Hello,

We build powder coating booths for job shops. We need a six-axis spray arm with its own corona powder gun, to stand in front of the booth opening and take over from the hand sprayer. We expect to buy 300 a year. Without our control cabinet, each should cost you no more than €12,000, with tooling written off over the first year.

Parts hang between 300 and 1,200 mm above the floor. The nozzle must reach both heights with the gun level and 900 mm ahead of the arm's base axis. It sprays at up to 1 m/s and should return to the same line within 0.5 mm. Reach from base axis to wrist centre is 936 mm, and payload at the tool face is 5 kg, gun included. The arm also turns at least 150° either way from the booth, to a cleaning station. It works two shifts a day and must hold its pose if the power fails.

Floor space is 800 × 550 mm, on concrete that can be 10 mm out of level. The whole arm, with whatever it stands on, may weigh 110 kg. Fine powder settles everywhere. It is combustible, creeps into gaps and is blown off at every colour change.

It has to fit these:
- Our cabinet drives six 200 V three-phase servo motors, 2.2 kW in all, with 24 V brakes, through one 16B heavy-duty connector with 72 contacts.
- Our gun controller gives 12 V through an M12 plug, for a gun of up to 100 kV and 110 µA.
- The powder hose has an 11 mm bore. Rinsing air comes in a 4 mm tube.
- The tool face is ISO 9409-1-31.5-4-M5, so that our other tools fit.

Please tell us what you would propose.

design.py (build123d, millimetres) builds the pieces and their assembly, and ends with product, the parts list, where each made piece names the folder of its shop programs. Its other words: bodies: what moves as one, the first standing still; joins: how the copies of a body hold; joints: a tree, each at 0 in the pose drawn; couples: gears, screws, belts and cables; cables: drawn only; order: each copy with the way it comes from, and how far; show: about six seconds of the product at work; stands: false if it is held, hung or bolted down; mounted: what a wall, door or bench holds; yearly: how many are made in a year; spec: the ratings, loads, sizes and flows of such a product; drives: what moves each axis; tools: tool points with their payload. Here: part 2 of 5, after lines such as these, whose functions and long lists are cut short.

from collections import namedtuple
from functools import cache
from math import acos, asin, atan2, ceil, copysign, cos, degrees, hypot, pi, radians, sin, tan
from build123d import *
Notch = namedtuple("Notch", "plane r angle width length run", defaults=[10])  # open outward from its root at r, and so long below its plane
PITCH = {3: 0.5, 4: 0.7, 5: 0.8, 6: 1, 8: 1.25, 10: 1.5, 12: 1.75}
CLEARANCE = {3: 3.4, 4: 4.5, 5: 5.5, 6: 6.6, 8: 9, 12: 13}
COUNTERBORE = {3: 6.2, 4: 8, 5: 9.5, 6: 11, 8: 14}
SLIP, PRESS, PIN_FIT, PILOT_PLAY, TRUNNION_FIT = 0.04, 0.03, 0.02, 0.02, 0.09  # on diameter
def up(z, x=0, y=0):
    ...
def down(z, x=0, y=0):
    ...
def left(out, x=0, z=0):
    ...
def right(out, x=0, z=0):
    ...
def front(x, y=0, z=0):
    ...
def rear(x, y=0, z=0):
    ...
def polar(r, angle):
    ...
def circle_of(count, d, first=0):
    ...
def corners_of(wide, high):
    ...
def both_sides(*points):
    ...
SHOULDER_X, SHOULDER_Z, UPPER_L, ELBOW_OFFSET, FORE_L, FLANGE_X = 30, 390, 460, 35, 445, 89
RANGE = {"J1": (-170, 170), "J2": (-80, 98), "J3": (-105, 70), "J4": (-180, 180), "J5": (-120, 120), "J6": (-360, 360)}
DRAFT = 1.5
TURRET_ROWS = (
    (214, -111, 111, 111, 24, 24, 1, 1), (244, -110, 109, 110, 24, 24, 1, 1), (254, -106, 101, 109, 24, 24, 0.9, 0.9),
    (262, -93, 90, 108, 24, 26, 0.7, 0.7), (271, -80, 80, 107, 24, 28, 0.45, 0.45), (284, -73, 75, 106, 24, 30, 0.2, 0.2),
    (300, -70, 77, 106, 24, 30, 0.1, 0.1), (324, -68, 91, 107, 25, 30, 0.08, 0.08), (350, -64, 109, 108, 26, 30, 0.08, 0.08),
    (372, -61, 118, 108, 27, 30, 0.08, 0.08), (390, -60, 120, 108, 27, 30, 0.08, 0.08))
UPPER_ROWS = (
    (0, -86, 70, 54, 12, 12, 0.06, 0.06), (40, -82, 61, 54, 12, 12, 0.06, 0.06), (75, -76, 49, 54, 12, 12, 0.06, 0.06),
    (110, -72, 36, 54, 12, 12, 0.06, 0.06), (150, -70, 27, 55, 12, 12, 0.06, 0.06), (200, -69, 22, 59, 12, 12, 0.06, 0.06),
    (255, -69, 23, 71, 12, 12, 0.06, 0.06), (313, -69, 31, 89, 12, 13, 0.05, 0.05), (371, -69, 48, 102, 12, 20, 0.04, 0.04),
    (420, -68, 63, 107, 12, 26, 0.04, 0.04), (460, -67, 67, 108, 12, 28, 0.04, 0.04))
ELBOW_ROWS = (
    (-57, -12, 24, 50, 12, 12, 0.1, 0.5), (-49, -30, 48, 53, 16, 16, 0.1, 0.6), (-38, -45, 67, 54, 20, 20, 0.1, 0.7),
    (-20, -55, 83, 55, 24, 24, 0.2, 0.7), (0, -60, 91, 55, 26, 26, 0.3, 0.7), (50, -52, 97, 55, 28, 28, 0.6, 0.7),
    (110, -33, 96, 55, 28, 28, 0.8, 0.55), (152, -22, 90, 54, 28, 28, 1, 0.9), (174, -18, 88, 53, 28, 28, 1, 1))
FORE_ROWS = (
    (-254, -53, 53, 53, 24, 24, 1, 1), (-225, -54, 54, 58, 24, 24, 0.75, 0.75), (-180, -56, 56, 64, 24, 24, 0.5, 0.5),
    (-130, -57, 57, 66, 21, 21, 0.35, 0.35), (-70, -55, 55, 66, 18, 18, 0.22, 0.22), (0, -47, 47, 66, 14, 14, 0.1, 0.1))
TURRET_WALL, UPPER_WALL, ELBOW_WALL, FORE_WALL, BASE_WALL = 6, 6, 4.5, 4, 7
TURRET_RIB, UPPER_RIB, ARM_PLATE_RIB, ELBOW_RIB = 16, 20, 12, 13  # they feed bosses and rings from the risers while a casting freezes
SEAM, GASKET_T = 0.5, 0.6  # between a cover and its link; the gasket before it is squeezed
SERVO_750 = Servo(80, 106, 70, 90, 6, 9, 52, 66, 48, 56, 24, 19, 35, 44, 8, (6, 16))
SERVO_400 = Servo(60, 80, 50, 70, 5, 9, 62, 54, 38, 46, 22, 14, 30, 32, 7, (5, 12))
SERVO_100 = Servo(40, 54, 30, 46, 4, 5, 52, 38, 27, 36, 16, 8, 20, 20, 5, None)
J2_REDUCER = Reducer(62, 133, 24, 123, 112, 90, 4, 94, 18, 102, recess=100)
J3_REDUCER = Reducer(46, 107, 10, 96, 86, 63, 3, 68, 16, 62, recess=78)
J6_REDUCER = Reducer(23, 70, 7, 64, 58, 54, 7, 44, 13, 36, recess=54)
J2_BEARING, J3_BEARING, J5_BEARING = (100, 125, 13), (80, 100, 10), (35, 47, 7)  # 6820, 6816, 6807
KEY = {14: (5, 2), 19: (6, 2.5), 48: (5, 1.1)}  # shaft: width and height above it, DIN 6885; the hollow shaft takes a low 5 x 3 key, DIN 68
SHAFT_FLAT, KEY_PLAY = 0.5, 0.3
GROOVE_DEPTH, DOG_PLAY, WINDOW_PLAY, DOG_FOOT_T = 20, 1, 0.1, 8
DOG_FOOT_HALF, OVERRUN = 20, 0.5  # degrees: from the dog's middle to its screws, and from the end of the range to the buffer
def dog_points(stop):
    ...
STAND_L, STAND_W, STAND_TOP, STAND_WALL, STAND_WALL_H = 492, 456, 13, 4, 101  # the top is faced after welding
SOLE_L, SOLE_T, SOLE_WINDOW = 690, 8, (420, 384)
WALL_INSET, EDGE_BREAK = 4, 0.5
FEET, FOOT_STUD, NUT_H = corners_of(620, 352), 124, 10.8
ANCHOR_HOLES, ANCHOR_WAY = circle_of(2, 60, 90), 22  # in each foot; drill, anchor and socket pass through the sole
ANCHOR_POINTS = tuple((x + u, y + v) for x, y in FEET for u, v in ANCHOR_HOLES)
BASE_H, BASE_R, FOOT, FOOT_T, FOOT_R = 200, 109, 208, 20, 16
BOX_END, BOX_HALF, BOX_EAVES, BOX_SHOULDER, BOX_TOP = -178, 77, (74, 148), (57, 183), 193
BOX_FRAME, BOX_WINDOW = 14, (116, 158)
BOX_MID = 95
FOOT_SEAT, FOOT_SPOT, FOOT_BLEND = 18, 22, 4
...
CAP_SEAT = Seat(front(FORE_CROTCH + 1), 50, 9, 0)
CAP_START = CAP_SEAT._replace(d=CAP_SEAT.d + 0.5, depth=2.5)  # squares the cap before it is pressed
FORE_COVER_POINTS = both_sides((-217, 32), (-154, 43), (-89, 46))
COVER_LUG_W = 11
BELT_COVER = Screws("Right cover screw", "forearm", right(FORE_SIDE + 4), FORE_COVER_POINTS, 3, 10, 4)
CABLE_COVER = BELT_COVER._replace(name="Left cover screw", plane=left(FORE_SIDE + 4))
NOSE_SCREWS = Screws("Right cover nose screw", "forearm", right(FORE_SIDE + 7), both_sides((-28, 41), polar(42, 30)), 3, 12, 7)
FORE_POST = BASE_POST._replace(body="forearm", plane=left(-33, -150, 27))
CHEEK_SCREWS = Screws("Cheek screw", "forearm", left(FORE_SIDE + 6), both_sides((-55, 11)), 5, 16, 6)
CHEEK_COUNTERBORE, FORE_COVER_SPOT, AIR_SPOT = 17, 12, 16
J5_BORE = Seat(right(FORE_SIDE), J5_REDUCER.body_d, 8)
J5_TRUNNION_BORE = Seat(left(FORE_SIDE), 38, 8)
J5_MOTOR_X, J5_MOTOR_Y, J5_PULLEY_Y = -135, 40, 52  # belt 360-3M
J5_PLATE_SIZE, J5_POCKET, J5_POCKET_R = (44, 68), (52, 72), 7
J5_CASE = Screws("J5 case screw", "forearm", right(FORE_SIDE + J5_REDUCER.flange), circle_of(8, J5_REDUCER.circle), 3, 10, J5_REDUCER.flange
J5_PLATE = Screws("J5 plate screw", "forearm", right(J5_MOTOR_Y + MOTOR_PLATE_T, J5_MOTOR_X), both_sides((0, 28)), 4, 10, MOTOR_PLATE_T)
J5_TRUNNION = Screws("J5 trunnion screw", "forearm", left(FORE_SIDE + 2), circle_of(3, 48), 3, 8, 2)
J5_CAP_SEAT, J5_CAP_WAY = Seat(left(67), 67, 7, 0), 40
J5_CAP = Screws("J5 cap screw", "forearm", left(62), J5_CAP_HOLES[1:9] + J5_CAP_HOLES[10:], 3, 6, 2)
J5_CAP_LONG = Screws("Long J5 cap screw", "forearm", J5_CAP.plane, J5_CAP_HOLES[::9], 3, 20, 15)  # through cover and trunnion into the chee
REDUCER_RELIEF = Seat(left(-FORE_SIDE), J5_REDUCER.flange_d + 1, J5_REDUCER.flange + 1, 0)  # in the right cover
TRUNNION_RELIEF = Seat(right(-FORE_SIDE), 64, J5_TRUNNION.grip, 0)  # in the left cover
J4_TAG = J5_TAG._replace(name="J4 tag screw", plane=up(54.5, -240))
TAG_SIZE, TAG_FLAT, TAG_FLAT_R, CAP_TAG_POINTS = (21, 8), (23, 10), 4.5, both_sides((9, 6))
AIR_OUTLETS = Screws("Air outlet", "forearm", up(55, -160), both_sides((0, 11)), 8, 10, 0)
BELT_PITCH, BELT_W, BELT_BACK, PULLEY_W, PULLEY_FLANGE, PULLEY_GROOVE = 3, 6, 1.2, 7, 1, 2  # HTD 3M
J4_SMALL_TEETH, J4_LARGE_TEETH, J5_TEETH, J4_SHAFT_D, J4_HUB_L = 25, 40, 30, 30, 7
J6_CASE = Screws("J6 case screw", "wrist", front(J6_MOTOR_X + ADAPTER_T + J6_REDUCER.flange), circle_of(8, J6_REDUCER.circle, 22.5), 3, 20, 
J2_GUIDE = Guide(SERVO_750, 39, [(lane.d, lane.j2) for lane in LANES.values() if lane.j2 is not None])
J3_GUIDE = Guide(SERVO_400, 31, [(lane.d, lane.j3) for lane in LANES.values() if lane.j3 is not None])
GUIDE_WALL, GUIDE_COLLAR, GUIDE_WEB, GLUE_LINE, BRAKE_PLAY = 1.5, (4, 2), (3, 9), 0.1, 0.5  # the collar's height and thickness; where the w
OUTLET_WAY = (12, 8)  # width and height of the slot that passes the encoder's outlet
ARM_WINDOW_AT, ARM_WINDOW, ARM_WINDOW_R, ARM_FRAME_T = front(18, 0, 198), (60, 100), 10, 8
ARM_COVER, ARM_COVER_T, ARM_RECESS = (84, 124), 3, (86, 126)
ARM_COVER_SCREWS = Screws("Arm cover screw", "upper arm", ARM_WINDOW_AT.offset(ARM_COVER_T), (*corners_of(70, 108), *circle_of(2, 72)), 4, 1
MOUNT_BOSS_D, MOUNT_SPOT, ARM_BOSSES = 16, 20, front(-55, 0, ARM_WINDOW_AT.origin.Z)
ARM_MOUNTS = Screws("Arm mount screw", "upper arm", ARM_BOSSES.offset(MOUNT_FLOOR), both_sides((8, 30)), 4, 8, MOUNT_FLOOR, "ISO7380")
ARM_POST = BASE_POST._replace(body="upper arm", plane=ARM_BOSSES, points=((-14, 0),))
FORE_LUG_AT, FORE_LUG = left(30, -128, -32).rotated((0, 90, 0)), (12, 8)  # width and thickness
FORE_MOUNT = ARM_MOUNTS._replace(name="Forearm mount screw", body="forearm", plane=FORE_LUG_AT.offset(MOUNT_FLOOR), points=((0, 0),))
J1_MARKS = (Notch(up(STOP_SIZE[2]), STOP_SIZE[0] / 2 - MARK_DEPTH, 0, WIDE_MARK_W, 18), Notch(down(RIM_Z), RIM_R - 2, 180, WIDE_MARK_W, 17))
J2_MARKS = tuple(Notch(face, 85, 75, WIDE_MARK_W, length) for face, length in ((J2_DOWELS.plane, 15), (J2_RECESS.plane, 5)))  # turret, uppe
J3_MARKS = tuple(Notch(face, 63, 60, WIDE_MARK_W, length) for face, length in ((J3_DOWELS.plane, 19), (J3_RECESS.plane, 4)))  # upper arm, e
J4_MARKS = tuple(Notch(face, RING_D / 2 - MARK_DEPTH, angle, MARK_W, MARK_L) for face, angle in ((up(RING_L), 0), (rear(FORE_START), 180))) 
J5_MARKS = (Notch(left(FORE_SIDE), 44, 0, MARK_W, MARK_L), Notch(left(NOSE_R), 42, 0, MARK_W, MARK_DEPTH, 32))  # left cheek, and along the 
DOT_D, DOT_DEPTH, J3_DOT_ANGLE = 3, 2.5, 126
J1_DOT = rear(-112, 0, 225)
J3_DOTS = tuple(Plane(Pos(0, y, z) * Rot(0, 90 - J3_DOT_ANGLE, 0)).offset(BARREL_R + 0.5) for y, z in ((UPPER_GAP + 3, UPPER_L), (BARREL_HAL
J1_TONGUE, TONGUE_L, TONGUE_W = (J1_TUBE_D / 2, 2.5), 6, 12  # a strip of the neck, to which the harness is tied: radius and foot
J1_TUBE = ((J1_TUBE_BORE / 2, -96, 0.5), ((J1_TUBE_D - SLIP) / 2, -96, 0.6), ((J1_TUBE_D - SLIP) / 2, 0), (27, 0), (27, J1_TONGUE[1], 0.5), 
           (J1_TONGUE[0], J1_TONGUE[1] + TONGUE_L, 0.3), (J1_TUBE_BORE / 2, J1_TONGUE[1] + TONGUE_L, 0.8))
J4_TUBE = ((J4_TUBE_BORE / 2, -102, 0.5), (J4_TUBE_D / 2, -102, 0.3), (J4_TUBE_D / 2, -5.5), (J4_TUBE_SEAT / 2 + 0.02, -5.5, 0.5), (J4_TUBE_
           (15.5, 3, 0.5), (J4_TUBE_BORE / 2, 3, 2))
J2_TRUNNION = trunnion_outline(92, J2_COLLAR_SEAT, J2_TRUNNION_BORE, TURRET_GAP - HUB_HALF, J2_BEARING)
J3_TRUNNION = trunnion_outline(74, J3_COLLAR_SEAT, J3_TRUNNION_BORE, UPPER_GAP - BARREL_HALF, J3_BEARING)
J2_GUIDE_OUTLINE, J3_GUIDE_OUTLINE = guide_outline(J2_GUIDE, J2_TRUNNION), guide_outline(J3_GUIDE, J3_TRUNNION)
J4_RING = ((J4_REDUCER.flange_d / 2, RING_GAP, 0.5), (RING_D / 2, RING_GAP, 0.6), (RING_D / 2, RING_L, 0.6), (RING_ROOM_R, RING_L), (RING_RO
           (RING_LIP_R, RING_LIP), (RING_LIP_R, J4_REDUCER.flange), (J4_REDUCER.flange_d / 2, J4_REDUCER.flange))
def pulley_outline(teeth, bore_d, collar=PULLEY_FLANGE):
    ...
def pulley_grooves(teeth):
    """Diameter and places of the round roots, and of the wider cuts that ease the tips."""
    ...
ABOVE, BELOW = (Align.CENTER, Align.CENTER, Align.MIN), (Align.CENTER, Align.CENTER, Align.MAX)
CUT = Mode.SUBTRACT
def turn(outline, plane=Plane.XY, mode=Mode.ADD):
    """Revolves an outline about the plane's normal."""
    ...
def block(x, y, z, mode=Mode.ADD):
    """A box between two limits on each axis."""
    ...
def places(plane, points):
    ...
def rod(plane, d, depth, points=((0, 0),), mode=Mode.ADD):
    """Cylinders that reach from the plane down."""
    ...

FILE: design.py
def drill(plane, d, depth, points=((0, 0),)):
    rod(plane, d, depth, points, CUT)


def slab(plane, size, radius, depth, mode=Mode.ADD):
    """A rounded rectangle that reaches from the plane down."""
    with BuildSketch(plane) as outline:
        RectangleRounded(*size, radius)
    extrude(outline.sketch, -depth, mode=mode)


def pad(plane, length, width, depth, corner=None):
    """A cast pad whose top lies in the plane: oval, or square with round corners."""
    with BuildSketch(plane.offset(-depth)) as outline:
        if corner:
            RectangleRounded(length + depth / 2, width + depth / 2, corner + depth / 4)
        else:
            SlotOverall(length + depth / 2, width + depth / 2)
    extrude(outline.sketch, depth, taper=14)


def bore(*seats):
    for seat in seats:
        r = seat.d / 2
        mouth = ((r, -seat.lead), (r + seat.lead + 0.2, 0.2)) if seat.lead else ((r, 0.2),)
        turn(((0, -seat.depth), (r, -seat.depth), *mouth, (0, 0.2)), seat.plane, CUT)


def tap_depths(screws):
    """Depth of the thread and of the drilled hole under the joint face."""
    thread = screws.length - screws.grip + 1.5 * PITCH[screws.size]
    return thread, thread + 1.5 * PITCH[screws.size] + 0.1


def tap(*patterns, through=0):
    for screws in patterns:
        face = screws.plane.offset(-screws.grip)
        thread, hole = tap_depths(screws)
        drill(face, screws.size, through or thread, screws.points)
        if not through:
            drill(face, round(screws.size - PITCH[screws.size], 1), hole, screws.points)


def clear(*patterns, counterbore=0, height=30):
    for screws in patterns:
        drill(screws.plane, CLEARANCE[screws.size], screws.grip, screws.points)
        if counterbore:
            drill(screws.plane.offset(height), counterbore, height, screws.points)


def o_ring_groove(plane, ring_bore):
    r = (ring_bore + O_CORD) / 2
    turn(tuple((r + u, v) for u, v in corners_of(O_GROOVE_W, 2 * O_GROOVE_DEPTH)), plane, CUT)


def gland(d, z):
    """The groove for an O-ring in a bore, or on a stem, that seals on this diameter."""
    turn(tuple((d / 2 + u, z + v) for u, v in corners_of(2 * O_GROOVE_DEPTH, O_GROOVE_W)), mode=CUT)


def notch(*notches):
    for n in notches:
        with BuildSketch(n.plane.offset(0.2)) as outline:
            with PolarLocations(n.r + n.run / 2, 1, n.angle):
                SlotOverall(n.run, n.width)
        extrude(outline.sketch, -n.length - 0.2, mode=CUT)


def arc_slot(plane, r, start, end, width):
    with BuildSketch(plane) as outline:
        SlotArc(Edge.make_circle(r, start_angle=start, end_angle=end), width)
    return outline.sketch


def blade_outline(stop, plane, play=0):
    return arc_slot(plane, stop.r, stop.angle - stop.blade_half, stop.angle + stop.blade_half, stop.width - DOG_PLAY + play)


def foot_outline(stop, plane):
    return arc_slot(plane, stop.foot_r, stop.angle - DOG_FOOT_HALF, stop.angle + DOG_FOOT_HALF, stop.foot_w)


def stop_ends(stop, beyond=0):
    """The angles on the hub at which the blade's round ends meet the buffers, or a length beyond them."""
    reach = stop.blade_half + OVERRUN + degrees(beyond / stop.r)
    return stop.angle + RANGE[stop.axis][0] - reach, stop.angle + RANGE[stop.axis][1] + reach


def groove_outline(stop):
    return arc_slot(right(stop.hub), stop.r, *stop_ends(stop, stop.buffer_l), stop.width)


def stop_groove(stop):
    extrude(groove_outline(stop), GROOVE_DEPTH, dir=(0, 1, 0), mode=CUT)


def dog_window(stop, cheek, depth):
    extrude(blade_outline(stop, cheek, WINDOW_PLAY), depth, dir=(0, 1, 0), mode=CUT)


def pin_holes(dowels, depth):
    drill(dowels.plane, dowels.d - PIN_FIT, depth, dowels.points)


def facing(dowels):
    """The same dowels, seen from the piece that sits on them."""
    plane = dowels.plane
    return dowels._replace(plane=Plane(plane.origin, plane.x_dir, -plane.z_dir), points=[(u, -v) for u, v in dowels.points])


def pin_slot(dowels):
    plane, (a, b), d, *_ = facing(dowels)
    with BuildSketch(plane) as outline:
        with Locations(b):
            SlotCenterToCenter(1, d + PIN_FIT, rotation=degrees(atan2(b[1] - a[1], b[0] - a[0])))
    return outline.sketch


def pin_seats(dowels):
    """A piece sits on the first dowel with a round hole, and on the second with a slot."""
    plane, points, d, _, out = facing(dowels)
    drill(plane, d + PIN_FIT, out + 1, points[:1])
    drill(plane, d - 0.2, out + 1.6, points[:1])
    extrude(pin_slot(dowels), -out - 1, mode=CUT)


def quadrant(half, wide, r, oval):
    """Control points of a quarter section, from the parting line to the middle of the side: a drafted, rounded box blended with an ellipse."""
    flank = wide - 1.15 * r
    edge = half - tan(radians(DRAFT)) * flank
    box = [(half, 0), ((5 * half + edge) / 6, flank / 6), ((half + edge) / 2, flank / 2), (edge, flank),
           (edge - 0.02 * r, wide - 0.42 * r), (edge - 0.42 * r, wide), (edge - 1.15 * r, wide), (0, wide)]
    grow = 3 / (2 + cos(radians(15)))
    ellipse = [(half, 0), (half, wide * radians(5)), *((half * u, wide * v) for u, v in (polar(grow, a) for a in range(15, 91, 15)))]
    return [(u + oval * (p - u), v + oval * (q - v)) for (u, v), (p, q) in zip(box, ellipse)]


def half_section(row, along, side):
    station, low, high, wide, r_left, r_right, oval_low, oval_high = row
    mid, half, r = (low + high) / 2, (high - low) / 2, r_left if side > 0 else r_right
    poles = [(mid + u, v) for u, v in quadrant(half, wide, r, oval_high)] + [(mid - u, v) for u, v in quadrant(half, wide, r, oval_low)[-2::-1]]
    return Edge.make_bspline([(u, side * v, station) if along == "z" else (station, side * v, u) for u, v in poles[::side]], [0, 0, 0, *range(13), 12, 12, 12], 3)


def even(rows, level_end, count=20):
    """Rows at even steps, on curves that pass through the given ones and never overshoot them."""
    steps = [hypot(b[0] - a[0], max(abs(v - u) for u, v in zip(a[1:4], b[1:4]))) for a, b in zip(rows, rows[1:])]
    rates = [[(v - u) / h for u, v in zip(a, b)] for a, b, h in zip(rows, rows[1:], steps)]
    slopes = [rates[0], *([2 * p * q / (p + q) if p * q > 0 else 0 for p, q in zip(a, b)] for a, b in zip(rates, rates[1:])), [1] + [0] * 7 if level_end else rates[-1]]
    out = []
    for i in range(count):
        s, k = i * sum(steps) / (count - 1), 0
        while k < len(steps) - 1 and s > steps[k]:
            s, k = s - steps[k], k + 1
        t, h = s / steps[k], steps[k]
        out.append([(1 + 2 * t) * (1 - t) ** 2 * a + t * (1 - t) ** 2 * h * p + t * t * (3 - 2 * t) * b + t * t * (t - 1) * h * q
                    for a, b, p, q in zip(rows[k], rows[k + 1], slopes[k], slopes[k + 1])])
    return out


def inset(rows, wall, barrel):
    """The rows of the room inside a wall."""
    out = []
    for k, row in enumerate(rows):
        a, b = rows[max(k - 1, 0)], rows[min(k + 1, len(rows) - 1)]
        low, high, wide = (wall if barrel and row is rows[-1] else wall * hypot(1, (b[i] - a[i]) / (b[0] - a[0])) for i in (1, 2, 3))
        out.append((row[0], row[1] + low, row[2] - high, row[3] - wide, row[4] - wall, row[5] - wall, *row[6:]))
    return out


@cache
def body(rows, along, wall=0, barrel=True):
    """A smooth solid through the rows, or the room inside it; a barrel about y closes its last end."""
    rows = inset(rows, wall, barrel) if wall else rows
    solid = Solid.make_loft([Wire([half_section(row, along, 1), half_section(row, along, -1)]) for row in even(rows, barrel)])
    if not barrel:
        return solid
    station, mid = rows[-1][0], (rows[-1][1] + rows[-1][2]) / 2
    a, b = half_section(rows[-1], along, 1).trim(0, 0.5), half_section(rows[-1], along, -1).trim(0.5, 1)
    axis = Axis((mid, 0, station), (0, -1, 0)) if along == "z" else Axis((station, 0, mid), (0, 1, 0))
    return solid.fuse(Solid.revolve(Face(Wire([b, a, Edge.make_line(a @ 1, b @ 0)])), 180, axis))


# ---------------------------------------------------------------- stand


def make_stand_top():
    with BuildPart() as part:
        slab(up(STAND_TOP), (STAND_L, STAND_W), 4, STAND_TOP)
        chamfer(part.edges().filter_by(Plane.XY), EDGE_BREAK)
        drill(up(STAND_TOP), FOOT_BOLTS.size, STAND_TOP, FOOT_BOLTS.points)
        pin_holes(FOOT_DOWELS._replace(plane=up(STAND_TOP)), STAND_TOP)
    return part.part


def make_stand_side():
    with BuildPart() as part:
        Box(STAND_L - 2 * WALL_INSET, STAND_WALL_H, STAND_WALL, align=ABOVE)
        chamfer(part.faces().sort_by(Axis.Z)[-1].edges(), EDGE_BREAK)
    return part.part


def make_stand_end():
    with BuildPart() as part:
        Box(STAND_W - 2 * WALL_INSET - 2 * STAND_WALL, STAND_WALL_H, STAND_WALL, align=ABOVE)
    return part.part


def make_stand_sole():
    with BuildPart() as part:
        slab(up(SOLE_T), (SOLE_L, STAND_W + 8), 10, SOLE_T)
        slab(up(SOLE_T), SOLE_WINDOW, 30, SOLE_T, CUT)
        drill(up(SOLE_T), ANCHOR_WAY, SOLE_T, ANCHOR_POINTS)
        chamfer(part.edges().filter_by(Plane.XY), EDGE_BREAK)
        drill(up(SOLE_T), CLEARANCE[12], SOLE_T, FEET)
    return part.part


# ---------------------------------------------------------------- base


@cache
def box_outline(inside=0, bottom=0):
    """The rear box seen from behind: leaning sides, bevelled shoulders and an arched top."""
    eaves, shoulder = (BOX_EAVES[0] - inside, BOX_EAVES[1] - inside / 4), (BOX_SHOULDER[0] - inside * 0.7, BOX_SHOULDER[1] - inside * 0.8)
    with BuildSketch() as outline:
        with BuildLine():
            Polyline(shoulder, eaves, (BOX_HALF - inside, bottom), (inside - BOX_HALF, bottom), (-eaves[0], eaves[1]), (-shoulder[0], shoulder[1]))
            ThreePointArc((-shoulder[0], shoulder[1]), (0, BOX_TOP - inside), shoulder)
        make_face()
        fillet(outline.vertices().filter_by_position(Axis.Y, 100, 200), 14 - inside)
    return outline.sketch


@cache
def base_skin(stock=0):
    lean = tan(radians(1.1))
    waist = BASE_R - (FOOT_T + FOOT_BLEND) * lean - 0.1
    with BuildPart() as part:
        with BuildSketch(Plane.YZ) as section:
            Polygon((0, -stock), (FOOT, -stock), (FOOT, FOOT_T), (waist, FOOT_T), (waist, FOOT_T + FOOT_BLEND + 1), (0, FOOT_T + FOOT_BLEND + 1), align=None)
            fillet(section.vertices().sort_by_distance((waist, FOOT_T))[0], FOOT_BLEND)
        revolve(axis=Axis.Z)
        with BuildSketch(up(-stock)):
            RectangleRounded(FOOT, FOOT, FOOT_R)
        extrude(amount=2 * FOOT_T, taper=2, mode=Mode.INTERSECT)
        turn(((0, -stock), (BASE_R + stock * lean, -stock), (BASE_R - (BASE_H + stock) * lean, BASE_H + stock), (0, BASE_H + stock)))
        extrude(front(BOX_END - stock) * box_outline(0, -stock), 125 + stock, dir=(1, 0, 0))
        with BuildSketch(up(BOX_TOP - 5, STOP_X)):
            RectangleRounded(31, 30, 4)
        extrude(amount=STOP_Z - BOX_TOP + 5 + stock, taper=4)
    return part.part


@cache
def base_room(stock=0):
    """Open below and behind; the gear case and the motor's pad hang from the deck."""
    with BuildPart() as part:
        turn(((0, -4), (92, -4), (92, 12), (BASE_R - BASE_WALL - 0.5, 26), (BASE_R - BASE_WALL - 3.6, BASE_H - 9, 5), (0, BASE_H - 9)))
        extrude(front(BOX_END + BOX_FRAME) * box_outline(BASE_WALL, -4), 115, dir=(1, 0, 0))
        slab(rear(BOX_END - 4, 0, BOX_MID), BOX_WINDOW, WINDOW_R, BOX_FRAME + 5)
        turn(((0, 156), (TUBE_SEAL.d / 2 + 6, 156), (TUBE_SEAL.d / 2 + 10, 161), (61, 161, 4), (61, 172), (76, 181), (76, BASE_H), (0, BASE_H)), mode=CUT)
        slab(up(167, J1_MOTOR_X), (84, 84), 10, 17 + stock, CUT)
        drill(up(BASE_H, J1_MOTOR_X), 54, 40)
        drill(EARTH.plane.offset(stock - EARTH.grip), 15, 40)
        drill(BASE_POST.plane.offset(stock), 15, 40)
        block((-7, 7), (-110, 110), (173, BASE_H), CUT)
        block((0, 110), (-7, 7), (173, BASE_H), CUT)
        block((0, 110), (-3, 3), (165, BASE_H), CUT)
    return part.part


def make_base():
    skin, room = base_skin(), base_room()
    with BuildPart() as part:
        add(skin)
        add(room, mode=CUT)
        bore(J1_PILOT, GEAR_ROOM, TUBE_SEAL, TUBE_WAY, J1_MOTOR_PILOT, PINION_ROOM)
        o_ring_groove(up(BASE_H), J1_O_RING)
        o_ring_groove(J1_MOTOR_PILOT.plane, MOTOR_O_RING[SERVO_750])
        clear(FOOT_BOLTS)
        drill(up(FOOT_SEAT + FOOT_BLEND), FOOT_SPOT, FOOT_BLEND, FOOT_BOLTS.points)
        tap(J1_CASE, J1_MOTOR, EARTH, BASE_POST, STOP_SCREWS, PLATE_SCREWS)
        block((STOP_X - 20, STOP_X + 20), (-STOP_SLOT[0] / 2, STOP_SLOT[0] / 2), (STOP_Z - STOP_SLOT[1], STOP_Z), CUT)
        pin_seats(FOOT_DOWELS)
        for port in (J1_GREASE, J1_OUTLET):
            drill(port.plane.offset(4), GREASE_WAY, 4)
            drill(port.plane, 5, 54)
            tap(port)
    return part.part


def make_connector_plate():
    outline = box_outline(0, PLATE_LIFT)
    with BuildPart() as part:
        extrude(front(PLATE_FACE) * outline, PLATE_T, dir=(1, 0, 0))
        chamfer(part.faces().sort_by(Axis.X)[0].edges(), PLATE_BEVEL)
        slab(front(PLATE_FACE + PLATE_T, 0, BOX_MID), BOX_WINDOW, WINDOW_R, PLATE_T - PLATE_SKIN, CUT)
        slab(SOCKET_AT, SOCKET_CUT, SOCKET_R, PLATE_T, CUT)
        slab(HOLDER_AT, HOLDER_CUT, HOLDER_R, PLATE_T, CUT)
        clear(PLATE_SCREWS, counterbore=PLATE_SPOT[0])
        tap(SOCKET_SCREWS, AIR_INLETS, VENT, HOLDER_SCREWS, HOLDER_FIXING, SPACERS, through=PLATE_SKIN)
    return part.part


def make_connector_gasket():
    outline = box_outline(0, PLATE_LIFT)
    with BuildPart() as part:
        extrude(outline, GASKET_T, dir=(0, 0, 1))
        slab(up(1, 0, BOX_MID), BOX_WINDOW, WINDOW_R, 1, CUT)
        drill(up(1), CLEARANCE[4], 1, PLATE_SCREWS.points)
    return part.part


def make_battery_holder():
    with BuildPart() as part:
        slab(up(HOLDER_FLANGE[2]), HOLDER_FLANGE[:2], LID_R, HOLDER_FLANGE[2])
        slab(up(0), HOLDER_BODY[:2], HOLDER_R, HOLDER_BODY[2])
        drill(up(HOLDER_FLANGE[2]), CELL_BORE, CELL_DEPTH, CELLS)
        drill(up(0), CELL_WAY, HOLDER_BODY[2], CELLS)
        drill(up(HOLDER_FLANGE[2]), CLEARANCE[3], HOLDER_FLANGE[2], HOLDER_SCREWS.points + HOLDER_FIXING.points)
    return part.part


def make_battery_lid():
    with BuildPart() as part:
        slab(up(LID_T), HOLDER_FLANGE[:2], LID_R, LID_T)
        drill(up(LID_T), CLEARANCE[3], LID_T, HOLDER_SCREWS.points)
        drill(down(0), CELL_BORE, LID_ROOM, CELLS)
        drill(up(HOLDER_FIXING.size), COUNTERBORE[3], HOLDER_FIXING.size, HOLDER_FIXING.points)
    return part.part


def make_backup_board():
    with BuildPart() as part:
        Box(*BOARD_SIZE, BOARD_T, align=ABOVE)
        drill(up(BOARD_T), 3.2, BOARD_T, BOARD_HOLES)
    return part.part


def make_stop_block():
    with BuildPart() as part:
        slab(up(STOP_SIZE[2]), STOP_SIZE[:2], STOP_R, STOP_SIZE[2])
        slab(up(0), (STOP_SIZE[0], STOP_TENON[0]), STOP_R, STOP_TENON[1])
        clear(STOP_SCREWS._replace(plane=up(STOP_SCREWS.grip - STOP_TENON[1])), counterbore=COUNTERBORE[5])
        notch(J1_MARKS[0])
    return part.part


def make_stop_pad():
    with BuildPart() as part:
        Box(*STOP_PAD, align=ABOVE)
    return part.part


def gear_face(teeth):
    """Involute teeth, 20 degrees, the first on +x."""
    pitch_r = GEAR_MODULE * teeth / 2
    base_r, root_r, tip_r = pitch_r * cos(radians(20)), pitch_r - 1.25 * GEAR_MODULE, pitch_r + GEAR_MODULE

    def half_angle(r):
        pressure = acos(min(base_r / r, 1))
        return degrees((pi * GEAR_MODULE / 2 - BACKLASH) / 2 / pitch_r + tan(radians(20)) - radians(20) - tan(pressure) + pressure)

    edges = []
    for k in range(teeth):
        at, following = 360 * k / teeth, 360 * (k + 1) / teeth
        rising, falling = ([polar(r, at + side * half_angle(r)) for r in (root_r, pitch_r, tip_r)] for side in (-1, 1))
        edges += [Edge.make_three_point_arc(*rising), Edge.make_line(rising[2], falling[2]), Edge.make_three_point_arc(*falling[::-1]),
                  Edge.make_line(falling[0], polar(root_r, following - half_angle(root_r)))]
    return Face(Wire(edges))


def keyed_bore(d, length):
    turn(((0, 0), (d / 2 + 0.5, 0), (d / 2, 0.5), (d / 2, length - 0.5), (d / 2 + 0.5, length), (0, length)), mode=CUT)
    block((0, d / 2 + KEY[d][1] + KEY_PLAY), (-KEY[d][0] / 2, KEY[d][0] / 2), (0, length), CUT)


def make_j1_pinion():
    with BuildPart() as part:
        rod(up(PINION_HUB), PINION_HUB_D, PINION_HUB)
        extrude(up(PINION_HUB) * gear_face(PINION_TEETH), PINION_W, dir=(0, 0, 1))
        keyed_bore(SERVO_750.shaft_d, PINION_HUB + PINION_W)
    return part.part


def make_j1_centre_gear():
    with BuildPart() as part:
        extrude(gear_face(GEAR_TEETH), GEAR_W, dir=(0, 0, 1))
        keyed_bore(GEAR_BORE, GEAR_W)
    return part.part


def leave_tongue(r, foot):
    with BuildSketch(up(foot)) as waste:
        Circle(r + 1)
        with Locations((0, -r)):
            Rectangle(TONGUE_W, r, mode=CUT)
    extrude(waste.sketch, TONGUE_L, mode=CUT)


def make_j1_cable_tube():
    with BuildPart() as part:
        turn(J1_TUBE)
        leave_tongue(*J1_TONGUE)
        clear(TUBE_SCREWS._replace(plane=up(TUBE_SCREWS.grip)))
    return part.part

# ---------------------------------------------------------------- turret


@cache
def side_space(y, start, lean=-1.3, along="z"):
    """All that lies to the right of a side face and beyond its step, which leans for draft."""
    corners = [(start, -y), (600, -y), (600, -y - 60), (start + lean, -y - 60)]
    face = Face(Wire.make_polygon([(-200, v, u) if along == "z" else (u, v, -200) for u, v in corners]))
    return Solid.extrude(face, (400, 0, 0) if along == "z" else (0, 0, 400))


@cache
def turret_skin(stock=0):
    with BuildPart() as part:
        add(body(TURRET_ROWS, "z"))
        turn(((0, RIM_Z - stock), (RIM_R, RIM_Z - stock), (RIM_R, RIM_Z + RIM_H, 2), (100, RIM_Z + RIM_H + 6), (0, RIM_Z + RIM_H + 6)))
        with BuildSketch(right(0, LUG_X, LUG_Z)):
            RectangleRounded(LUG_SIZE[0], LUG_SIZE[2], 3)
        extrude(amount=LUG_SIZE[1] / 2, both=True, taper=3)
        pad(J1_ZERO.plane.offset(stock - J1_ZERO.grip), 54 - stock / 2, 18 - stock / 2, 12 + stock)
    return part.part


@cache
def turret_fork():
    """The gap between the cheeks; its floor falls toward the parting line."""
    with BuildPart() as part:
        with BuildSketch(Plane.YZ):
            Polygon((0, FLOOR_Z + 2), (TURRET_GAP, FLOOR_Z + 3.5), (TURRET_GAP, 520), (-TURRET_GAP, 520), (-TURRET_GAP, FLOOR_Z + 3.5), align=None)
        extrude(amount=160, both=True)
        drill(J2_DOWELS.plane, CHEEK_BOSS[0], SIDE_Y - TURRET_GAP + CHEEK_BOSS[1], TURRET_SIDE.points[-1:])
    return part.part


def turret_deck():
    """The deck carries the arm's tilting moment to the J1 carrier; a rib with a filleted root joins its boss to the right cheek."""
    edge_z, boss_z, rib_nose = DECK_Z + DECK_T, TUBE_SEAT.plane.origin.Z, FLOOR_WINDOW.d / 2 + DECK_RIB_FILLET
    with BuildPart() as part:
        with BuildSketch(Plane.XZ) as section:
            Polygon((0, RIM_Z), (150, RIM_Z), (150, edge_z), (DECK_EDGE_R, edge_z), (DECK_BOSS_R, boss_z), (0, boss_z), align=None)
            fillet(section.vertices().filter_by_position(Axis.X, DECK_BOSS_R, DECK_EDGE_R), DECK_BLEND)
        revolve(axis=Axis.Z)
        with BuildSketch(up(DECK_Z, 0, -rib_nose - DECK_RIB_L / 2)):
            SlotOverall(DECK_RIB_L, TURRET_RIB, 90)
        extrude(amount=FLOOR_Z - DECK_Z)
        fillet(part.edges(Select.NEW), DECK_RIB_FILLET)
    return part.part


@cache
def turret_room():
    """The cable room over the deck and up the left cheek."""
    deck = turret_deck()
    with BuildPart() as part:
        add(body(TURRET_ROWS, "z", TURRET_WALL))
        add(deck, mode=CUT)
        block((-150, 150), (-150, TURRET_GAP + 7), (FLOOR_Z - FLOOR_T, 500), CUT)
        turn(((0, 0), (68, 0), (72, -12), (0, -12)), left(80, *J2_AT), CUT)
        rod(left(82, *J2_AT), J2_BEARING[1] - 8, 22)
    return part.part


@cache
def turret_hollow(stock=0):
    """The room for the J1 reducer under the deck."""
    with BuildPart() as part:
        turn(((0, RIM_Z - 4), (104, RIM_Z - 4), (103, DECK_Z, 5), (52, DECK_Z), (50, DECK_Z - stock), (0, DECK_Z - stock)))
    return part.part


def make_turret():
    skin, cores = turret_skin(), (turret_fork(), turret_room(), turret_hollow())
    with BuildPart() as part:
        add(skin)
        add(side_space(SIDE_Y, SIDE_FROM), mode=CUT)
        for core in cores:
            add(core, mode=CUT)
        slab(up(FLOOR_Z + 5), FLOOR_RECESS, FLOOR_RECESS_R, 5, CUT)
        bore(J1_CARRIER_SEAT, TUBE_BORE, TUBE_SEAT, FLOOR_WINDOW, J2_SEAL_BORE, J2_BEARING_SEAT)
        clear(J1_OUT, counterbore=COUNTERBORE[8], height=3)
        drill(TURRET_EARTH.plane.offset(2), COUNTERBORE[8], 2 + EARTH.grip)
        tap(TUBE_SCREWS, TURRET_EARTH, J1_ZERO)
        tap(FLOOR_SCREWS, through=FLOOR_T)
        tap(TURRET_SIDE, J2_DOG_SCREWS, through=SIDE_Y - TURRET_GAP + CHEEK_BOSS[1])
        pin_holes(J2_DOWELS, SIDE_Y - TURRET_GAP)
        dog_window(J2_STOP, J2_DOWELS.plane, SIDE_Y - TURRET_GAP)
        notch(J1_MARKS[1], J2_MARKS[0])
        drill(J1_DOT, DOT_D, DOT_DEPTH)
    return part.part


def posts(plane, points, d, depth):
    """Leaves drafted bosses standing in a cover's room."""
    with Locations(*places(plane, points)):
        Cone(d / 2, d / 2 + depth * tan(radians(2)), depth, align=ABOVE, mode=CUT)


@cache
def turret_plate_skin(stock=0):
    with BuildPart() as part:
        add(body(TURRET_ROWS, "z"))
        add(side_space(SIDE_Y - stock, SIDE_FROM + 1, 2), mode=Mode.INTERSECT)
        turn(((0, -12), (58, -12), (55 - stock / 4, stock), (0, stock)), right(J2_CAP_Y, *J2_AT))
    return part.part


@cache
def turret_plate_room(stock=0):
    with BuildPart() as part:
        add(body(TURRET_ROWS, "z", TURRET_WALL))
        add(side_space(SIDE_Y - 6, SIDE_FROM + 6, 3), mode=Mode.INTERSECT)
        posts(right(SIDE_Y - 7, *J2_AT), TURRET_SIDE.points + J2_DOWELS.points, 20, 45)
        posts(right(J2_OUT_Y - 3 - stock, *J2_AT), ((0, 0),), 106, 30)
    return part.part


def make_turret_side_plate():
    skin, room = turret_plate_skin(), turret_plate_room()
    with BuildPart() as part:
        add(skin)
        add(room, mode=CUT)
        bore(*J2_PLATE_SEATS)
        notch(*TURRET_SCALLOPS)
        clear(TURRET_SIDE, J2_OUT)
        drill(J2_OUT.plane, GREASE_WAY, J2_OUT.grip, J2_GREASE.points)
        tap(J2_CAP)
        pin_seats(J2_DOWELS)
    return part.part


def make_floor_cover():
    with BuildPart() as part:
        slab(up(FLOOR_COVER_T), FLOOR_COVER, 10, FLOOR_COVER_T)
        drill(up(FLOOR_COVER_T), CLEARANCE[4], FLOOR_COVER_T, FLOOR_SCREWS.points)
    return part.part


def hub_cap(d, screws):
    with BuildPart() as part:
        Cylinder(d / 2, CAP_T, align=ABOVE)
        drill(up(CAP_T), CLEARANCE[screws.size], CAP_T, screws.points)
    return part.part


def make_j2_cap():
    return hub_cap(J2_CAP_D, J2_CAP)


def make_j3_cap():
    return hub_cap(J3_CAP_D, J3_CAP)


def adapter_outline(servo, reducer):
    """Its spigot enters the reducer's recess, and runs true with the motor's pilot."""
    pilot, rim, top = servo.pilot / 2, (reducer.flange_d - ADAPTER_PLAY) / 2, ADAPTER_T + SPIGOT_H
    spigot, hollow = (reducer.recess - PILOT_PLAY) / 2, (servo.circle - servo.screw) / 2 - 1
    return ((pilot, 0, 0.5), (rim, 0, 0.5), (rim, ADAPTER_T, 0.5), (spigot, ADAPTER_T), (spigot, top, 0.4), (hollow, top), (hollow, ADAPTER_T), (pilot, ADAPTER_T, 0.5))


def motor_adapter(servo, reducer, case_screws, ring_bore=0):
    """Carries a motor, and is clamped under its reducer's flange."""
    with BuildPart() as part:
        turn(adapter_outline(servo, reducer))
        drill(up(ADAPTER_T), CLEARANCE[case_screws.size], ADAPTER_T, case_screws.points)
        drill(up(ADAPTER_T + SPIGOT_H), servo.screw, ADAPTER_T + SPIGOT_H, circle_of(4, servo.circle, 45))
        if ring_bore:
            o_ring_groove(up(ADAPTER_T), ring_bore)
            o_ring_groove(down(0), MOTOR_O_RING[servo])
    return part.part


def make_j2_motor_adapter():
    return motor_adapter(SERVO_750, J2_REDUCER, J2_CASE, J2_O_RING)


def make_j3_motor_adapter():
    return motor_adapter(SERVO_400, J3_REDUCER, J3_CASE, J3_O_RING)


def make_j6_motor_adapter():
    return motor_adapter(SERVO_100, J6_REDUCER, J6_CASE)


def dog_length(stop):
    return SIDE_Y - stop.hub + GROOVE_DEPTH - DOG_PLAY


def stop_dog(stop, screws):
    """On +x; its foot lies on the cheek's outer face, and the window takes the blow."""
    stop = stop._replace(angle=0)
    with BuildPart() as part:
        extrude(foot_outline(stop, Plane.XY), DOG_FOOT_T, dir=(0, 0, 1))
        extrude(blade_outline(stop, Plane.XY), dog_length(stop), dir=(0, 0, -1))
        drill(up(DOG_FOOT_T), CLEARANCE[screws.size], DOG_FOOT_T, dog_points(stop))
    return part.part


def make_j2_stop_dog():
    return stop_dog(J2_STOP, J2_DOG_SCREWS)


def make_j3_stop_dog():
    return stop_dog(J3_STOP, J3_DOG_SCREWS)


@cache
def buffer_outline(stop):
    """Fits the groove's end, and is narrower than the groove."""
    end = degrees(stop.buffer_l / stop.r)
    groove, strip = arc_slot(Plane.XY, stop.r, 0, end, stop.width), arc_slot(Plane.XY, stop.r, 0, 2 * end, stop.buffer_w)
    with BuildSketch() as outline:
        add(groove)
        add(strip, mode=Mode.INTERSECT)
    return outline.sketch


def stop_buffer(stop):
    """Hollow at the end that the blade meets."""
    outline = buffer_outline(stop)
    with BuildPart() as part:
        extrude(outline, GROOVE_DEPTH, dir=(0, 0, 1))
        drill(up(GROOVE_DEPTH, stop.r), stop.width - DOG_PLAY, GROOVE_DEPTH)
    return part.part


def make_j2_stop_buffer():
    return stop_buffer(J2_STOP)


def make_j3_stop_buffer():
    return stop_buffer(J3_STOP)


def make_j2_trunnion():
    with BuildPart() as part:
        turn(J2_TRUNNION)
    return part.part


def make_j3_trunnion():
    with BuildPart() as part:
        turn(J3_TRUNNION)
    return part.part


def guide_slots(guide):
    """Open toward the bore: one for each line, and one behind for the encoder's outlet."""
    web, thickness = down(GUIDE_WEB[0]), GUIDE_WEB[1] - GUIDE_WEB[0]
    slots = [(guide.r + d / 2, angle, d) for d, angle in guide.slots] + [(guide.servo.brake_d / 2 + OUTLET_WAY[1], 180, OUTLET_WAY[0])]
    return [Notch(web, -root, angle + 180, width, thickness, width + 12) for root, angle, width in slots]


def cable_guide(guide, outline):
    with BuildPart() as part:
        turn(outline)
        notch(*guide_slots(guide))
    return part.part


def make_j2_cable_guide():
    return cable_guide(J2_GUIDE, J2_GUIDE_OUTLINE)


def make_j3_cable_guide():
    return cable_guide(J3_GUIDE, J3_GUIDE_OUTLINE)


# ---------------------------------------------------------------- upper arm


def barrel_outline(r, half, edge, stock):
    """A hub about y, drafted both ways from the parting line."""
    end = r - half * tan(radians(1.1))
    return (0, -half - stock), (end - edge - stock, -half - stock), (end, edge - half), (r, 0), (end, half - edge), (end - edge - stock, half + stock), (0, half + stock)


@cache
def upper_skin(stock=0):
    with BuildPart() as part:
        add(body(UPPER_ROWS, "z"))
        turn(barrel_outline(HUB_R + 1, HUB_HALF, 1, stock), right(0).rotated((0, 90, 0)))
        pad(J3_ZERO.plane.offset(stock - J3_ZERO.grip), 52 - stock / 2, 22 - stock / 2, 13 + stock)
    return part.part


@cache
def upper_fork(grow=0):
    """The gap for the elbow: round at the bottom, bevelled to the front and the back."""
    with BuildPart() as part:
        with BuildSketch(front(0, 0, CROTCH_Z + 100)):
            SlotCenterToCenter(200, 2 * (UPPER_GAP + grow), rotation=90)
        extrude(amount=100, both=True)
        for x, z, wide, high in SADDLE:
            with BuildSketch(front(x, 0, z)):
                Ellipse(high + 1.2 * grow, wide + grow, rotation=90)
        loft(ruled=True)
    return part.part


@cache
def upper_room(stock=0):
    """From the hub up the arm into the left cheek, with a rib across the hub, the window's frame and the bosses for the harness."""
    fork_wall = upper_fork(UPPER_WALL)
    with BuildPart() as part:
        add(body(UPPER_ROWS, "z", UPPER_WALL))
        add(fork_wall, mode=CUT)
        block((-100, 100), (-120, -56), (SIDE_FROM - 8, 560), CUT)
        block((-100, 100), (0, UPPER_GAP + 15), (398, 560), CUT)
        drill(right(70), 2 * 75, 140)
        drill(right(70), 2 * HUB_R, 70 - HUB_HALF + GROOVE_DEPTH + UPPER_WALL)
        block((-100, 100), (-70, 70), (-10, 50), CUT)
        turn(((0, -50), (HUB_R - UPPER_WALL, -50, 6), (HUB_R - UPPER_WALL, J2_MOTOR_Y - RING_WALL, 4), (J2_MOTOR_WAY / 2, J2_MOTOR_Y - RING_WALL),
              (J2_MOTOR_WAY / 2, 40), (0, 40)), right(0).rotated((0, 90, 0)))
        block((-UPPER_RIB / 2, UPPER_RIB / 2), (-HUB_HALF, HUB_HALF), (-HUB_R, UPPER_RIB - HUB_R), CUT)
        rod(left(UPPER_GAP + 18, *J3_AT), J3_BEARING[1] - 7, 22)
        rod(right(SIDE_Y + 4, *HAND_HOLE_AT), HAND_HOLE_D, 25)
        slab(ARM_WINDOW_AT.offset(20), (2 * SIDE_Y, ARM_RECESS[1] + 2 * UPPER_WALL), 1, 20 + ARM_FRAME_T, CUT)
        drill(ARM_BOSSES.offset(stock), MOUNT_BOSS_D, 12 + stock, ARM_MOUNTS.points + ARM_POST.points)
    return part.part


def make_upper_arm():
    skin, fork, room = upper_skin(), upper_fork(), upper_room()
    with BuildPart() as part:
        add(skin)
        add(side_space(SIDE_Y, SIDE_FROM), mode=CUT)
        add(fork, mode=CUT)
        add(room, mode=CUT)
        bore(J2_RECESS, J2_COLLAR_SEAT, J2_TRUNNION_BORE, J3_SEAL_BORE, J3_BEARING_SEAT)
        stop_groove(J2_STOP)
        dog_window(J3_STOP, J3_DOWELS.plane, SIDE_Y - UPPER_GAP)
        slab(ARM_WINDOW_AT.offset(20), ARM_RECESS, ARM_WINDOW_R + 1, 20, CUT)
        slab(ARM_WINDOW_AT, ARM_WINDOW, ARM_WINDOW_R, ARM_FRAME_T + 1, CUT)
        tap(J2_CASE, ARM_SIDE, J3_DOG_SCREWS, J3_ZERO, ARM_MOUNTS, ARM_POST)
        tap(ARM_COVER_SCREWS, through=ARM_FRAME_T)
        pin_holes(J3_DOWELS, SIDE_Y - UPPER_GAP + 1)
        notch(J2_MARKS[1], J3_MARKS[0])
        drill(J3_DOTS[0], DOT_D, DOT_DEPTH)
    return part.part


def make_arm_cover():
    with BuildPart() as part:
        slab(up(ARM_COVER_T), ARM_COVER, ARM_WINDOW_R, ARM_COVER_T)
        clear(ARM_COVER_SCREWS._replace(plane=up(ARM_COVER_T)))
    return part.part


@cache
def arm_plate_skin(stock=0):
    with BuildPart() as part:
        add(body(UPPER_ROWS, "z"))
        add(side_space(SIDE_Y - stock, SIDE_FROM + 1, 2), mode=Mode.INTERSECT)
    return part.part


@cache
def arm_plate_room(stock=0):
    """With lugs for the screws, and a rib that joins the dowels' posts to the boss."""
    rib_ends = [UPPER_L + z for _, z in J3_DOWELS.points]
    with BuildPart() as part:
        add(body(UPPER_ROWS, "z", UPPER_WALL))
        add(side_space(SIDE_Y - 6, SIDE_FROM + 26, 3), mode=Mode.INTERSECT)
        with BuildSketch(right(SIDE_Y - 7)) as lugs:
            for point, scallop in zip(ARM_SIDE.points[2:], ARM_SCALLOPS[2:]):
                with Locations(point), PolarLocations(10, 1, scallop.angle):
                    SlotCenterToCenter(20, SIDE_SPOT + 7)
        extrude(lugs.sketch, 45, mode=CUT)
        posts(right(SIDE_Y - 7, *J3_AT), J3_DOWELS.points, 13, 45)
        posts(right(J3_OUT_Y - 2 - stock, *J3_AT), ((0, 0),), 80, 30)
        block((-ARM_PLATE_RIB / 2, ARM_PLATE_RIB / 2), (-120, 1 - J3_OUT_Y), rib_ends, CUT)
    return part.part


def make_arm_side_plate():
    skin, room = arm_plate_skin(), arm_plate_room()
    with BuildPart() as part:
        add(skin)
        add(room, mode=CUT)
        bore(J3_CAP_SEAT, *J3_PLATE_SEATS)
        notch(*ARM_SCALLOPS)
        clear(ARM_SIDE, J3_OUT)
        drill(J3_OUT.plane, GREASE_WAY, J3_OUT.grip, J3_GREASE.points)
        tap(J3_CAP)
        pin_seats(J3_DOWELS)
    return part.part


# ---------------------------------------------------------------- elbow housing


@cache
def elbow_skin(stock=0):
    with BuildPart() as part:
        add(body(ELBOW_ROWS, "x", barrel=False))
        turn(barrel_outline(BARREL_R + 1, BARREL_HALF, 0.5, stock), right(0))
    return part.part


@cache
def elbow_inside():
    with BuildPart() as part:
        add(body(ELBOW_ROWS[1:], "x", ELBOW_WALL, False))
        block((ELBOW_NOSE - 13, 200), (-70, 70), (-70, 120), CUT)
    return part.part


@cache
def elbow_room(stock=0):
    """With the ring for the J3 reducer, the boss of the trunnion, a rib between them, the J4 motor's bulkhead, and the cover's lugs and bridge."""
    inside, bulkhead_top = elbow_inside(), ELBOW_OFFSET + 4
    with BuildPart() as motor_pad:
        rod(front(J4_MOTOR_X + stock, *J4_AT), J4_PLATE_D, BULKHEAD_T)
        split(bisect_by=up(bulkhead_top), keep=Keep.BOTTOM)
    with BuildPart() as part:
        add(inside)
        rod(left(TRUNNION_BOSS_Y), 2 * (BARREL_R - BARREL_WALL), TRUNNION_BOSS_Y + J3_MOTOR_Y - RING_WALL)
        block((-BARREL_R, ELBOW_RIB - BARREL_R), (-BARREL_HALF, BARREL_HALF), (-ELBOW_RIB / 2, ELBOW_RIB / 2), CUT)
        drill(right(70), 2 * BARREL_R, 70 - BARREL_HALF + GROOVE_DEPTH + 4)
        drill(right(70), J3_REDUCER.circle + 14, 70 - J3_MOTOR_Y + RING_WALL)
        drill(left(70), 100, 70 - TRUNNION_BOSS_Y)
        block((J4_MOTOR_X - BULKHEAD_T, J4_MOTOR_X - 4), (-70, 70), (-70, bulkhead_top), CUT)
        add(motor_pad.part, mode=CUT)
        rod(front(J4_MOTOR_X + 4, *J4_AT), J4_PLATE_WAY, BULKHEAD_T + 5)
        block((ELBOW_COVER_END - BRIDGE_T, ELBOW_COVER_END + ELBOW_WALL), (-70, 70), (ELBOW_SEAM - BRIDGE_T, 120), CUT)
        with BuildSketch(up(ELBOW_SEAM - 12)):
            with Locations([(x, y + (10 if y > 0 else -10)) for x, y in ELBOW_COVER.points]):
                SlotCenterToCenter(20, 10, rotation=90)
        extrude(amount=50, mode=CUT)
        rod(right(J3_MOTOR_Y + 4), J3_MOTOR_WAY.d - 2 * stock, RING_WALL + 6)
    return part.part


def make_elbow_housing():
    skin, room = elbow_skin(), elbow_room()
    with BuildPart() as part:
        add(skin)
        block((-80, ELBOW_COVER_END), (-70, 70), (ELBOW_SEAM, 120), CUT)
        add(room, mode=CUT)
        bore(J3_RECESS, J3_COLLAR_SEAT, J3_TRUNNION_BORE, J4_BORE)
        stop_groove(J3_STOP)
        notch(J3_MARKS[1])
        drill(J3_DOTS[1], DOT_D, DOT_DEPTH)
        tap(J3_CASE, J4_CASE, ELBOW_COVER)
        tap(J4_PLATE, through=BULKHEAD_T)
        tap(ELBOW_POST, through=RING_WALL)
    return part.part


@cache
def elbow_cover_skin(stock=0):
    bottom = ELBOW_SEAM + SEAM - stock
    with BuildPart() as part:
        add(body(ELBOW_ROWS, "x", barrel=False))
        with BuildSketch(Plane.XZ):
            Polygon((-80, bottom), (ELBOW_COVER_END - SEAM, bottom), (ELBOW_COVER_END - SEAM - 1, 115), (-80, 115), align=None)
        extrude(amount=70, both=True, mode=Mode.INTERSECT)
        for top in BRACKET_PADS:
            pad(top.offset(stock), 36 - stock / 2, 15 - stock / 2, 12 + stock, 2 - stock / 4)
    return part.part


@cache
def elbow_cover_room():
    inside = elbow_inside()
    with BuildPart() as part:
        add(inside)
        posts(up(ELBOW_SEAM - 4), ELBOW_COVER.points, 13, 40)
        split(bisect_by=Plane((ELBOW_COVER_END - SEAM - ELBOW_WALL, 0, ELBOW_SEAM), z_dir=(1, 0, tan(radians(2)))), keep=Keep.BOTTOM)  # leaves the end wall
    return part.part


def make_elbow_cover():
    skin, room = elbow_cover_skin(), elbow_cover_room()
    with BuildPart() as part:
        add(skin)
        add(room, mode=CUT)
        slab(J4_RELIEF_AT.offset(4), J4_RELIEF, J4_RELIEF_R, 4, CUT)
        clear(ELBOW_COVER, counterbore=ELBOW_COVER_SPOT)
        tap(FRONT_BRACKET, REAR_BRACKET, through=14)
    return part.part


def make_elbow_gasket():
    rim = make_elbow_cover().faces().filter_by(Plane.XY).sort_by(Axis.Z)[0]
    with BuildPart() as part:
        extrude(Pos(0, 0, -ELBOW_SEAM - SEAM) * rim, GASKET_T, dir=(0, 0, 1))
    return part.part


def make_j4_motor_plate():
    """Its slots set the belt's tension."""
    with BuildPart() as part:
        with BuildSketch():
            with Locations((0, J4_CENTRES)):
                Rectangle(SERVO_100.side + 1, SERVO_100.side + 1)
                Circle(SERVO_100.corner / 2, mode=Mode.INTERSECT)
            Circle(J4_PLATE_D / 2)
            Circle(J4_PLATE_WAY / 2, mode=CUT)
            with Locations((0, J4_CENTRES)):
                Circle(SERVO_100.pilot / 2 + 0.15, mode=CUT)
                with Locations(*J4_MOTOR.points):
                    Circle(J4_MOTOR.size / 2, mode=CUT)
            with Locations(*J4_PLATE.points):
                SlotCenterToCenter(2, CLEARANCE[4], rotation=90, mode=CUT)
        extrude(amount=MOTOR_PLATE_T)
    return part.part


def make_j4_ring():
    with BuildPart() as part:
        turn(J4_RING)
        clear(J4_CASE._replace(plane=up(RING_LIP)))
        notch(J4_MARKS[0])
    return part.part


def pulley(teeth, bore_d, collar=PULLEY_FLANGE, screw_z=PULLEY_W / 2):
    with BuildPart() as part:
        turn(pulley_outline(teeth, bore_d, collar))
        for d, points in pulley_grooves(teeth):
            drill(up(PULLEY_W), d, PULLEY_W, points)
        drill(front(25, 0, screw_z), 3, 25)
    return part.part


def make_j4_motor_pulley():
    return pulley(J4_SMALL_TEETH, SERVO_100.shaft_d, J4_HUB_L, -J4_HUB_L / 2)


def make_j4_input_pulley():
    return pulley(J4_LARGE_TEETH, J4_SHAFT_D, J4_HUB_L, -J4_HUB_L / 2)

def make_j5_pulley():
    return pulley(J5_TEETH, SERVO_100.shaft_d)


def make_j4_cable_tube():
    with BuildPart() as part:
        turn(J4_TUBE)
    return part.part


# ---------------------------------------------------------------- forearm


@cache
def fore_skin(stock=0):
    side = side_space(FORE_SIDE + stock, FORE_COVER_FROM, along="x")
    with BuildPart() as part:
        add(body(FORE_ROWS, "x"))
        add([side, side.mirror(Plane.XZ)], mode=CUT)
    return part.part


@cache
def fore_fork():
    """The gap for the wrist, less the bosses of the cheek screws."""
    with BuildPart() as part:
        with BuildSketch():
            Polygon((FORE_CROTCH, 0), (FORE_CROTCH + 1.5, -FORE_GAP), (90, -FORE_GAP), (90, FORE_GAP), (FORE_CROTCH + 1.5, FORE_GAP), align=None)
        extrude(amount=90, both=True)
        slab(left(FORE_GAP + 1, -69), (44, 40), 8, 5.5, CUT)
    return part.part


@cache
def fore_room(stock=0):
    """Open to both sides, with a web for the J5 motor and lugs for the covers and a tie mount; the rear lugs run into the end wall."""
    with BuildPart() as part:
        add(body(FORE_ROWS, "x", FORE_WALL))
        block((J4_OUT_X + 8, FORE_CROTCH - 7), (-FORE_SIDE - 3, FORE_SIDE + 3), (-70, 70), Mode.INTERSECT)
        block((-240, FORE_COVER_FROM + 4), (FORE_SIDE - 5, 70), (-70, 70), CUT)
        block((-240, FORE_COVER_FROM + 4), (-70, 5 - FORE_SIDE), (-70, 70), CUT)
        block((-176, 0), (-70, 8 - J5_MOTOR_Y), (-70, 70), CUT)
        slab(right(FORE_SIDE + 3, J5_MOTOR_X - 3), (56, 43), 4, 20)
        slab(right(FORE_SIDE + 3, J5_MOTOR_X), (J5_POCKET[0] + 14, J5_POCKET[1] + 2), 8, FORE_SIDE + 3 - J5_MOTOR_Y - 2)
        block((-172, -148), (-22, 22), (50, 70), CUT)
        for plane in (left(FORE_SIDE - 12), right(FORE_SIDE - 12)):
            with BuildSketch(plane):
                with Locations([(x, z + (10 if z > 0 else -10)) for x, z in FORE_COVER_POINTS]):
                    SlotCenterToCenter(20, COVER_LUG_W, rotation=90)
                with Locations([(x - 10, z + copysign(10, z)) for x, z in both_sides(FORE_COVER_POINTS[0])]):
                    Rectangle(20, 20 + COVER_LUG_W)
            extrude(amount=20, mode=CUT)
        with BuildSketch(FORE_LUG_AT.offset(-FORE_LUG[1])):
            with Locations((10, 0)):
                SlotCenterToCenter(20, FORE_LUG[0])
        extrude(amount=FORE_LUG[1] - 1, mode=CUT)
        drill(FORE_LUG_AT.offset(stock), MOUNT_BOSS_D, FORE_LUG[1] + stock)
    return part.part


def make_forearm():
    skin, fork, room = fore_skin(), fore_fork(), fore_room()
    with BuildPart() as part:
        add(skin)
        add(fork, mode=CUT)
        add(room, mode=CUT)
        bore(J4_OUT_SEAT, CAP_SEAT, CAP_START, J5_BORE, J5_TRUNNION_BORE)
        drill(front(FORE_CROTCH + 3), DRIVER_WAY, FORE_CROTCH + 3 - J4_OUT.plane.origin.X)
        drill(J4_OUT.plane, J4_TUBE_SEAT, J4_OUT.grip)
        clear(J4_OUT)
        slab(right(FORE_SIDE, J5_MOTOR_X), J5_POCKET, J5_POCKET_R, FORE_SIDE - J5_MOTOR_Y, CUT)
        drill(AIR_OUTLETS.plane.offset(5), AIR_SPOT, 5, AIR_OUTLETS.points)
        slab(J4_TAG.plane.offset(5 - J4_TAG.grip), TAG_FLAT, TAG_FLAT_R, 5, CUT)
        tap(BELT_COVER, CABLE_COVER, J4_TAG)
        tap(J5_CASE, J5_TRUNNION, J5_PLATE, NOSE_SCREWS, J5_CAP_LONG, through=8)
        drill(FORE_POST.plane.offset(3), COUNTERBORE[5], 3)
        tap(FORE_POST, FORE_MOUNT, through=8)
        notch(J4_MARKS[1], J5_MARKS[0])
        tap(CHEEK_SCREWS, AIR_OUTLETS, through=13)
    return part.part


@cache
def fore_cover_skin(side, stock=0):
    space = side_space(FORE_SIDE + SEAM - stock, FORE_COVER_FROM + SEAM, 2, "x")
    with BuildPart() as part:
        add(body(FORE_ROWS, "x"))
        add(space if side is right else space.mirror(Plane.XZ), mode=Mode.INTERSECT)
    return part.part


@cache
def fore_cover_room(side):
    """The right cover is a plain shell; the left one also stiffens its cheek and carries the J5 cap."""
    space = side_space(FORE_SIDE - 3, FORE_COVER_FROM + 5, 4, "x")
    with BuildPart() as part:
        add(body(FORE_ROWS, "x", FORE_WALL))
        add(space if side is right else space.mirror(Plane.XZ), mode=Mode.INTERSECT)
        posts(side(FORE_SIDE - 4), FORE_COVER_POINTS, FORE_COVER_SPOT + 5, 30)
        if side is left:
            posts(left(FORE_SIDE - 4), CHEEK_SCREWS.points, 31, 30)
            posts(left(55), ((0, 0),), 92, 20)
            posts(left(FORE_SIDE - 4), J5_CAP_LONG.points, 9, 20)
        else:
            posts(right(FORE_SIDE - 4), NOSE_SCREWS.points, 12, 30)
    return part.part


def make_belt_cover():
    skin, room = fore_cover_skin(right), fore_cover_room(right)
    with BuildPart() as part:
        add(skin)
        add(room, mode=CUT)
        clear(BELT_COVER, counterbore=FORE_COVER_SPOT)
        clear(NOSE_SCREWS, counterbore=COUNTERBORE[3])
        bore(REDUCER_RELIEF)
    return part.part


def make_cable_cover():
    skin, room = fore_cover_skin(left), fore_cover_room(left)
    with BuildPart() as part:
        add(skin)
        add(room, mode=CUT)
        bore(J5_CAP_SEAT, TRUNNION_RELIEF)
        clear(J5_CAP_LONG)
        drill(J5_CAP_SEAT.plane, J5_CAP_WAY, 14)
        clear(CABLE_COVER, counterbore=FORE_COVER_SPOT)
        clear(CHEEK_SCREWS, counterbore=CHEEK_COUNTERBORE)
        tap(J5_CAP, through=6)
    return part.part


def make_forearm_gasket():
    rim = make_belt_cover().faces().filter_by(Plane.XZ).sort_by(Axis.Y)[-1]
    with BuildPart() as part:
        extrude(right(FORE_SIDE + SEAM).to_local_coords(rim), GASKET_T, dir=(0, 0, 1))
        block((-66, -44), (-48, 48), (0, GASKET_T))
        drill(up(1), CLEARANCE[5], 1, CHEEK_SCREWS.points)
    return part.part
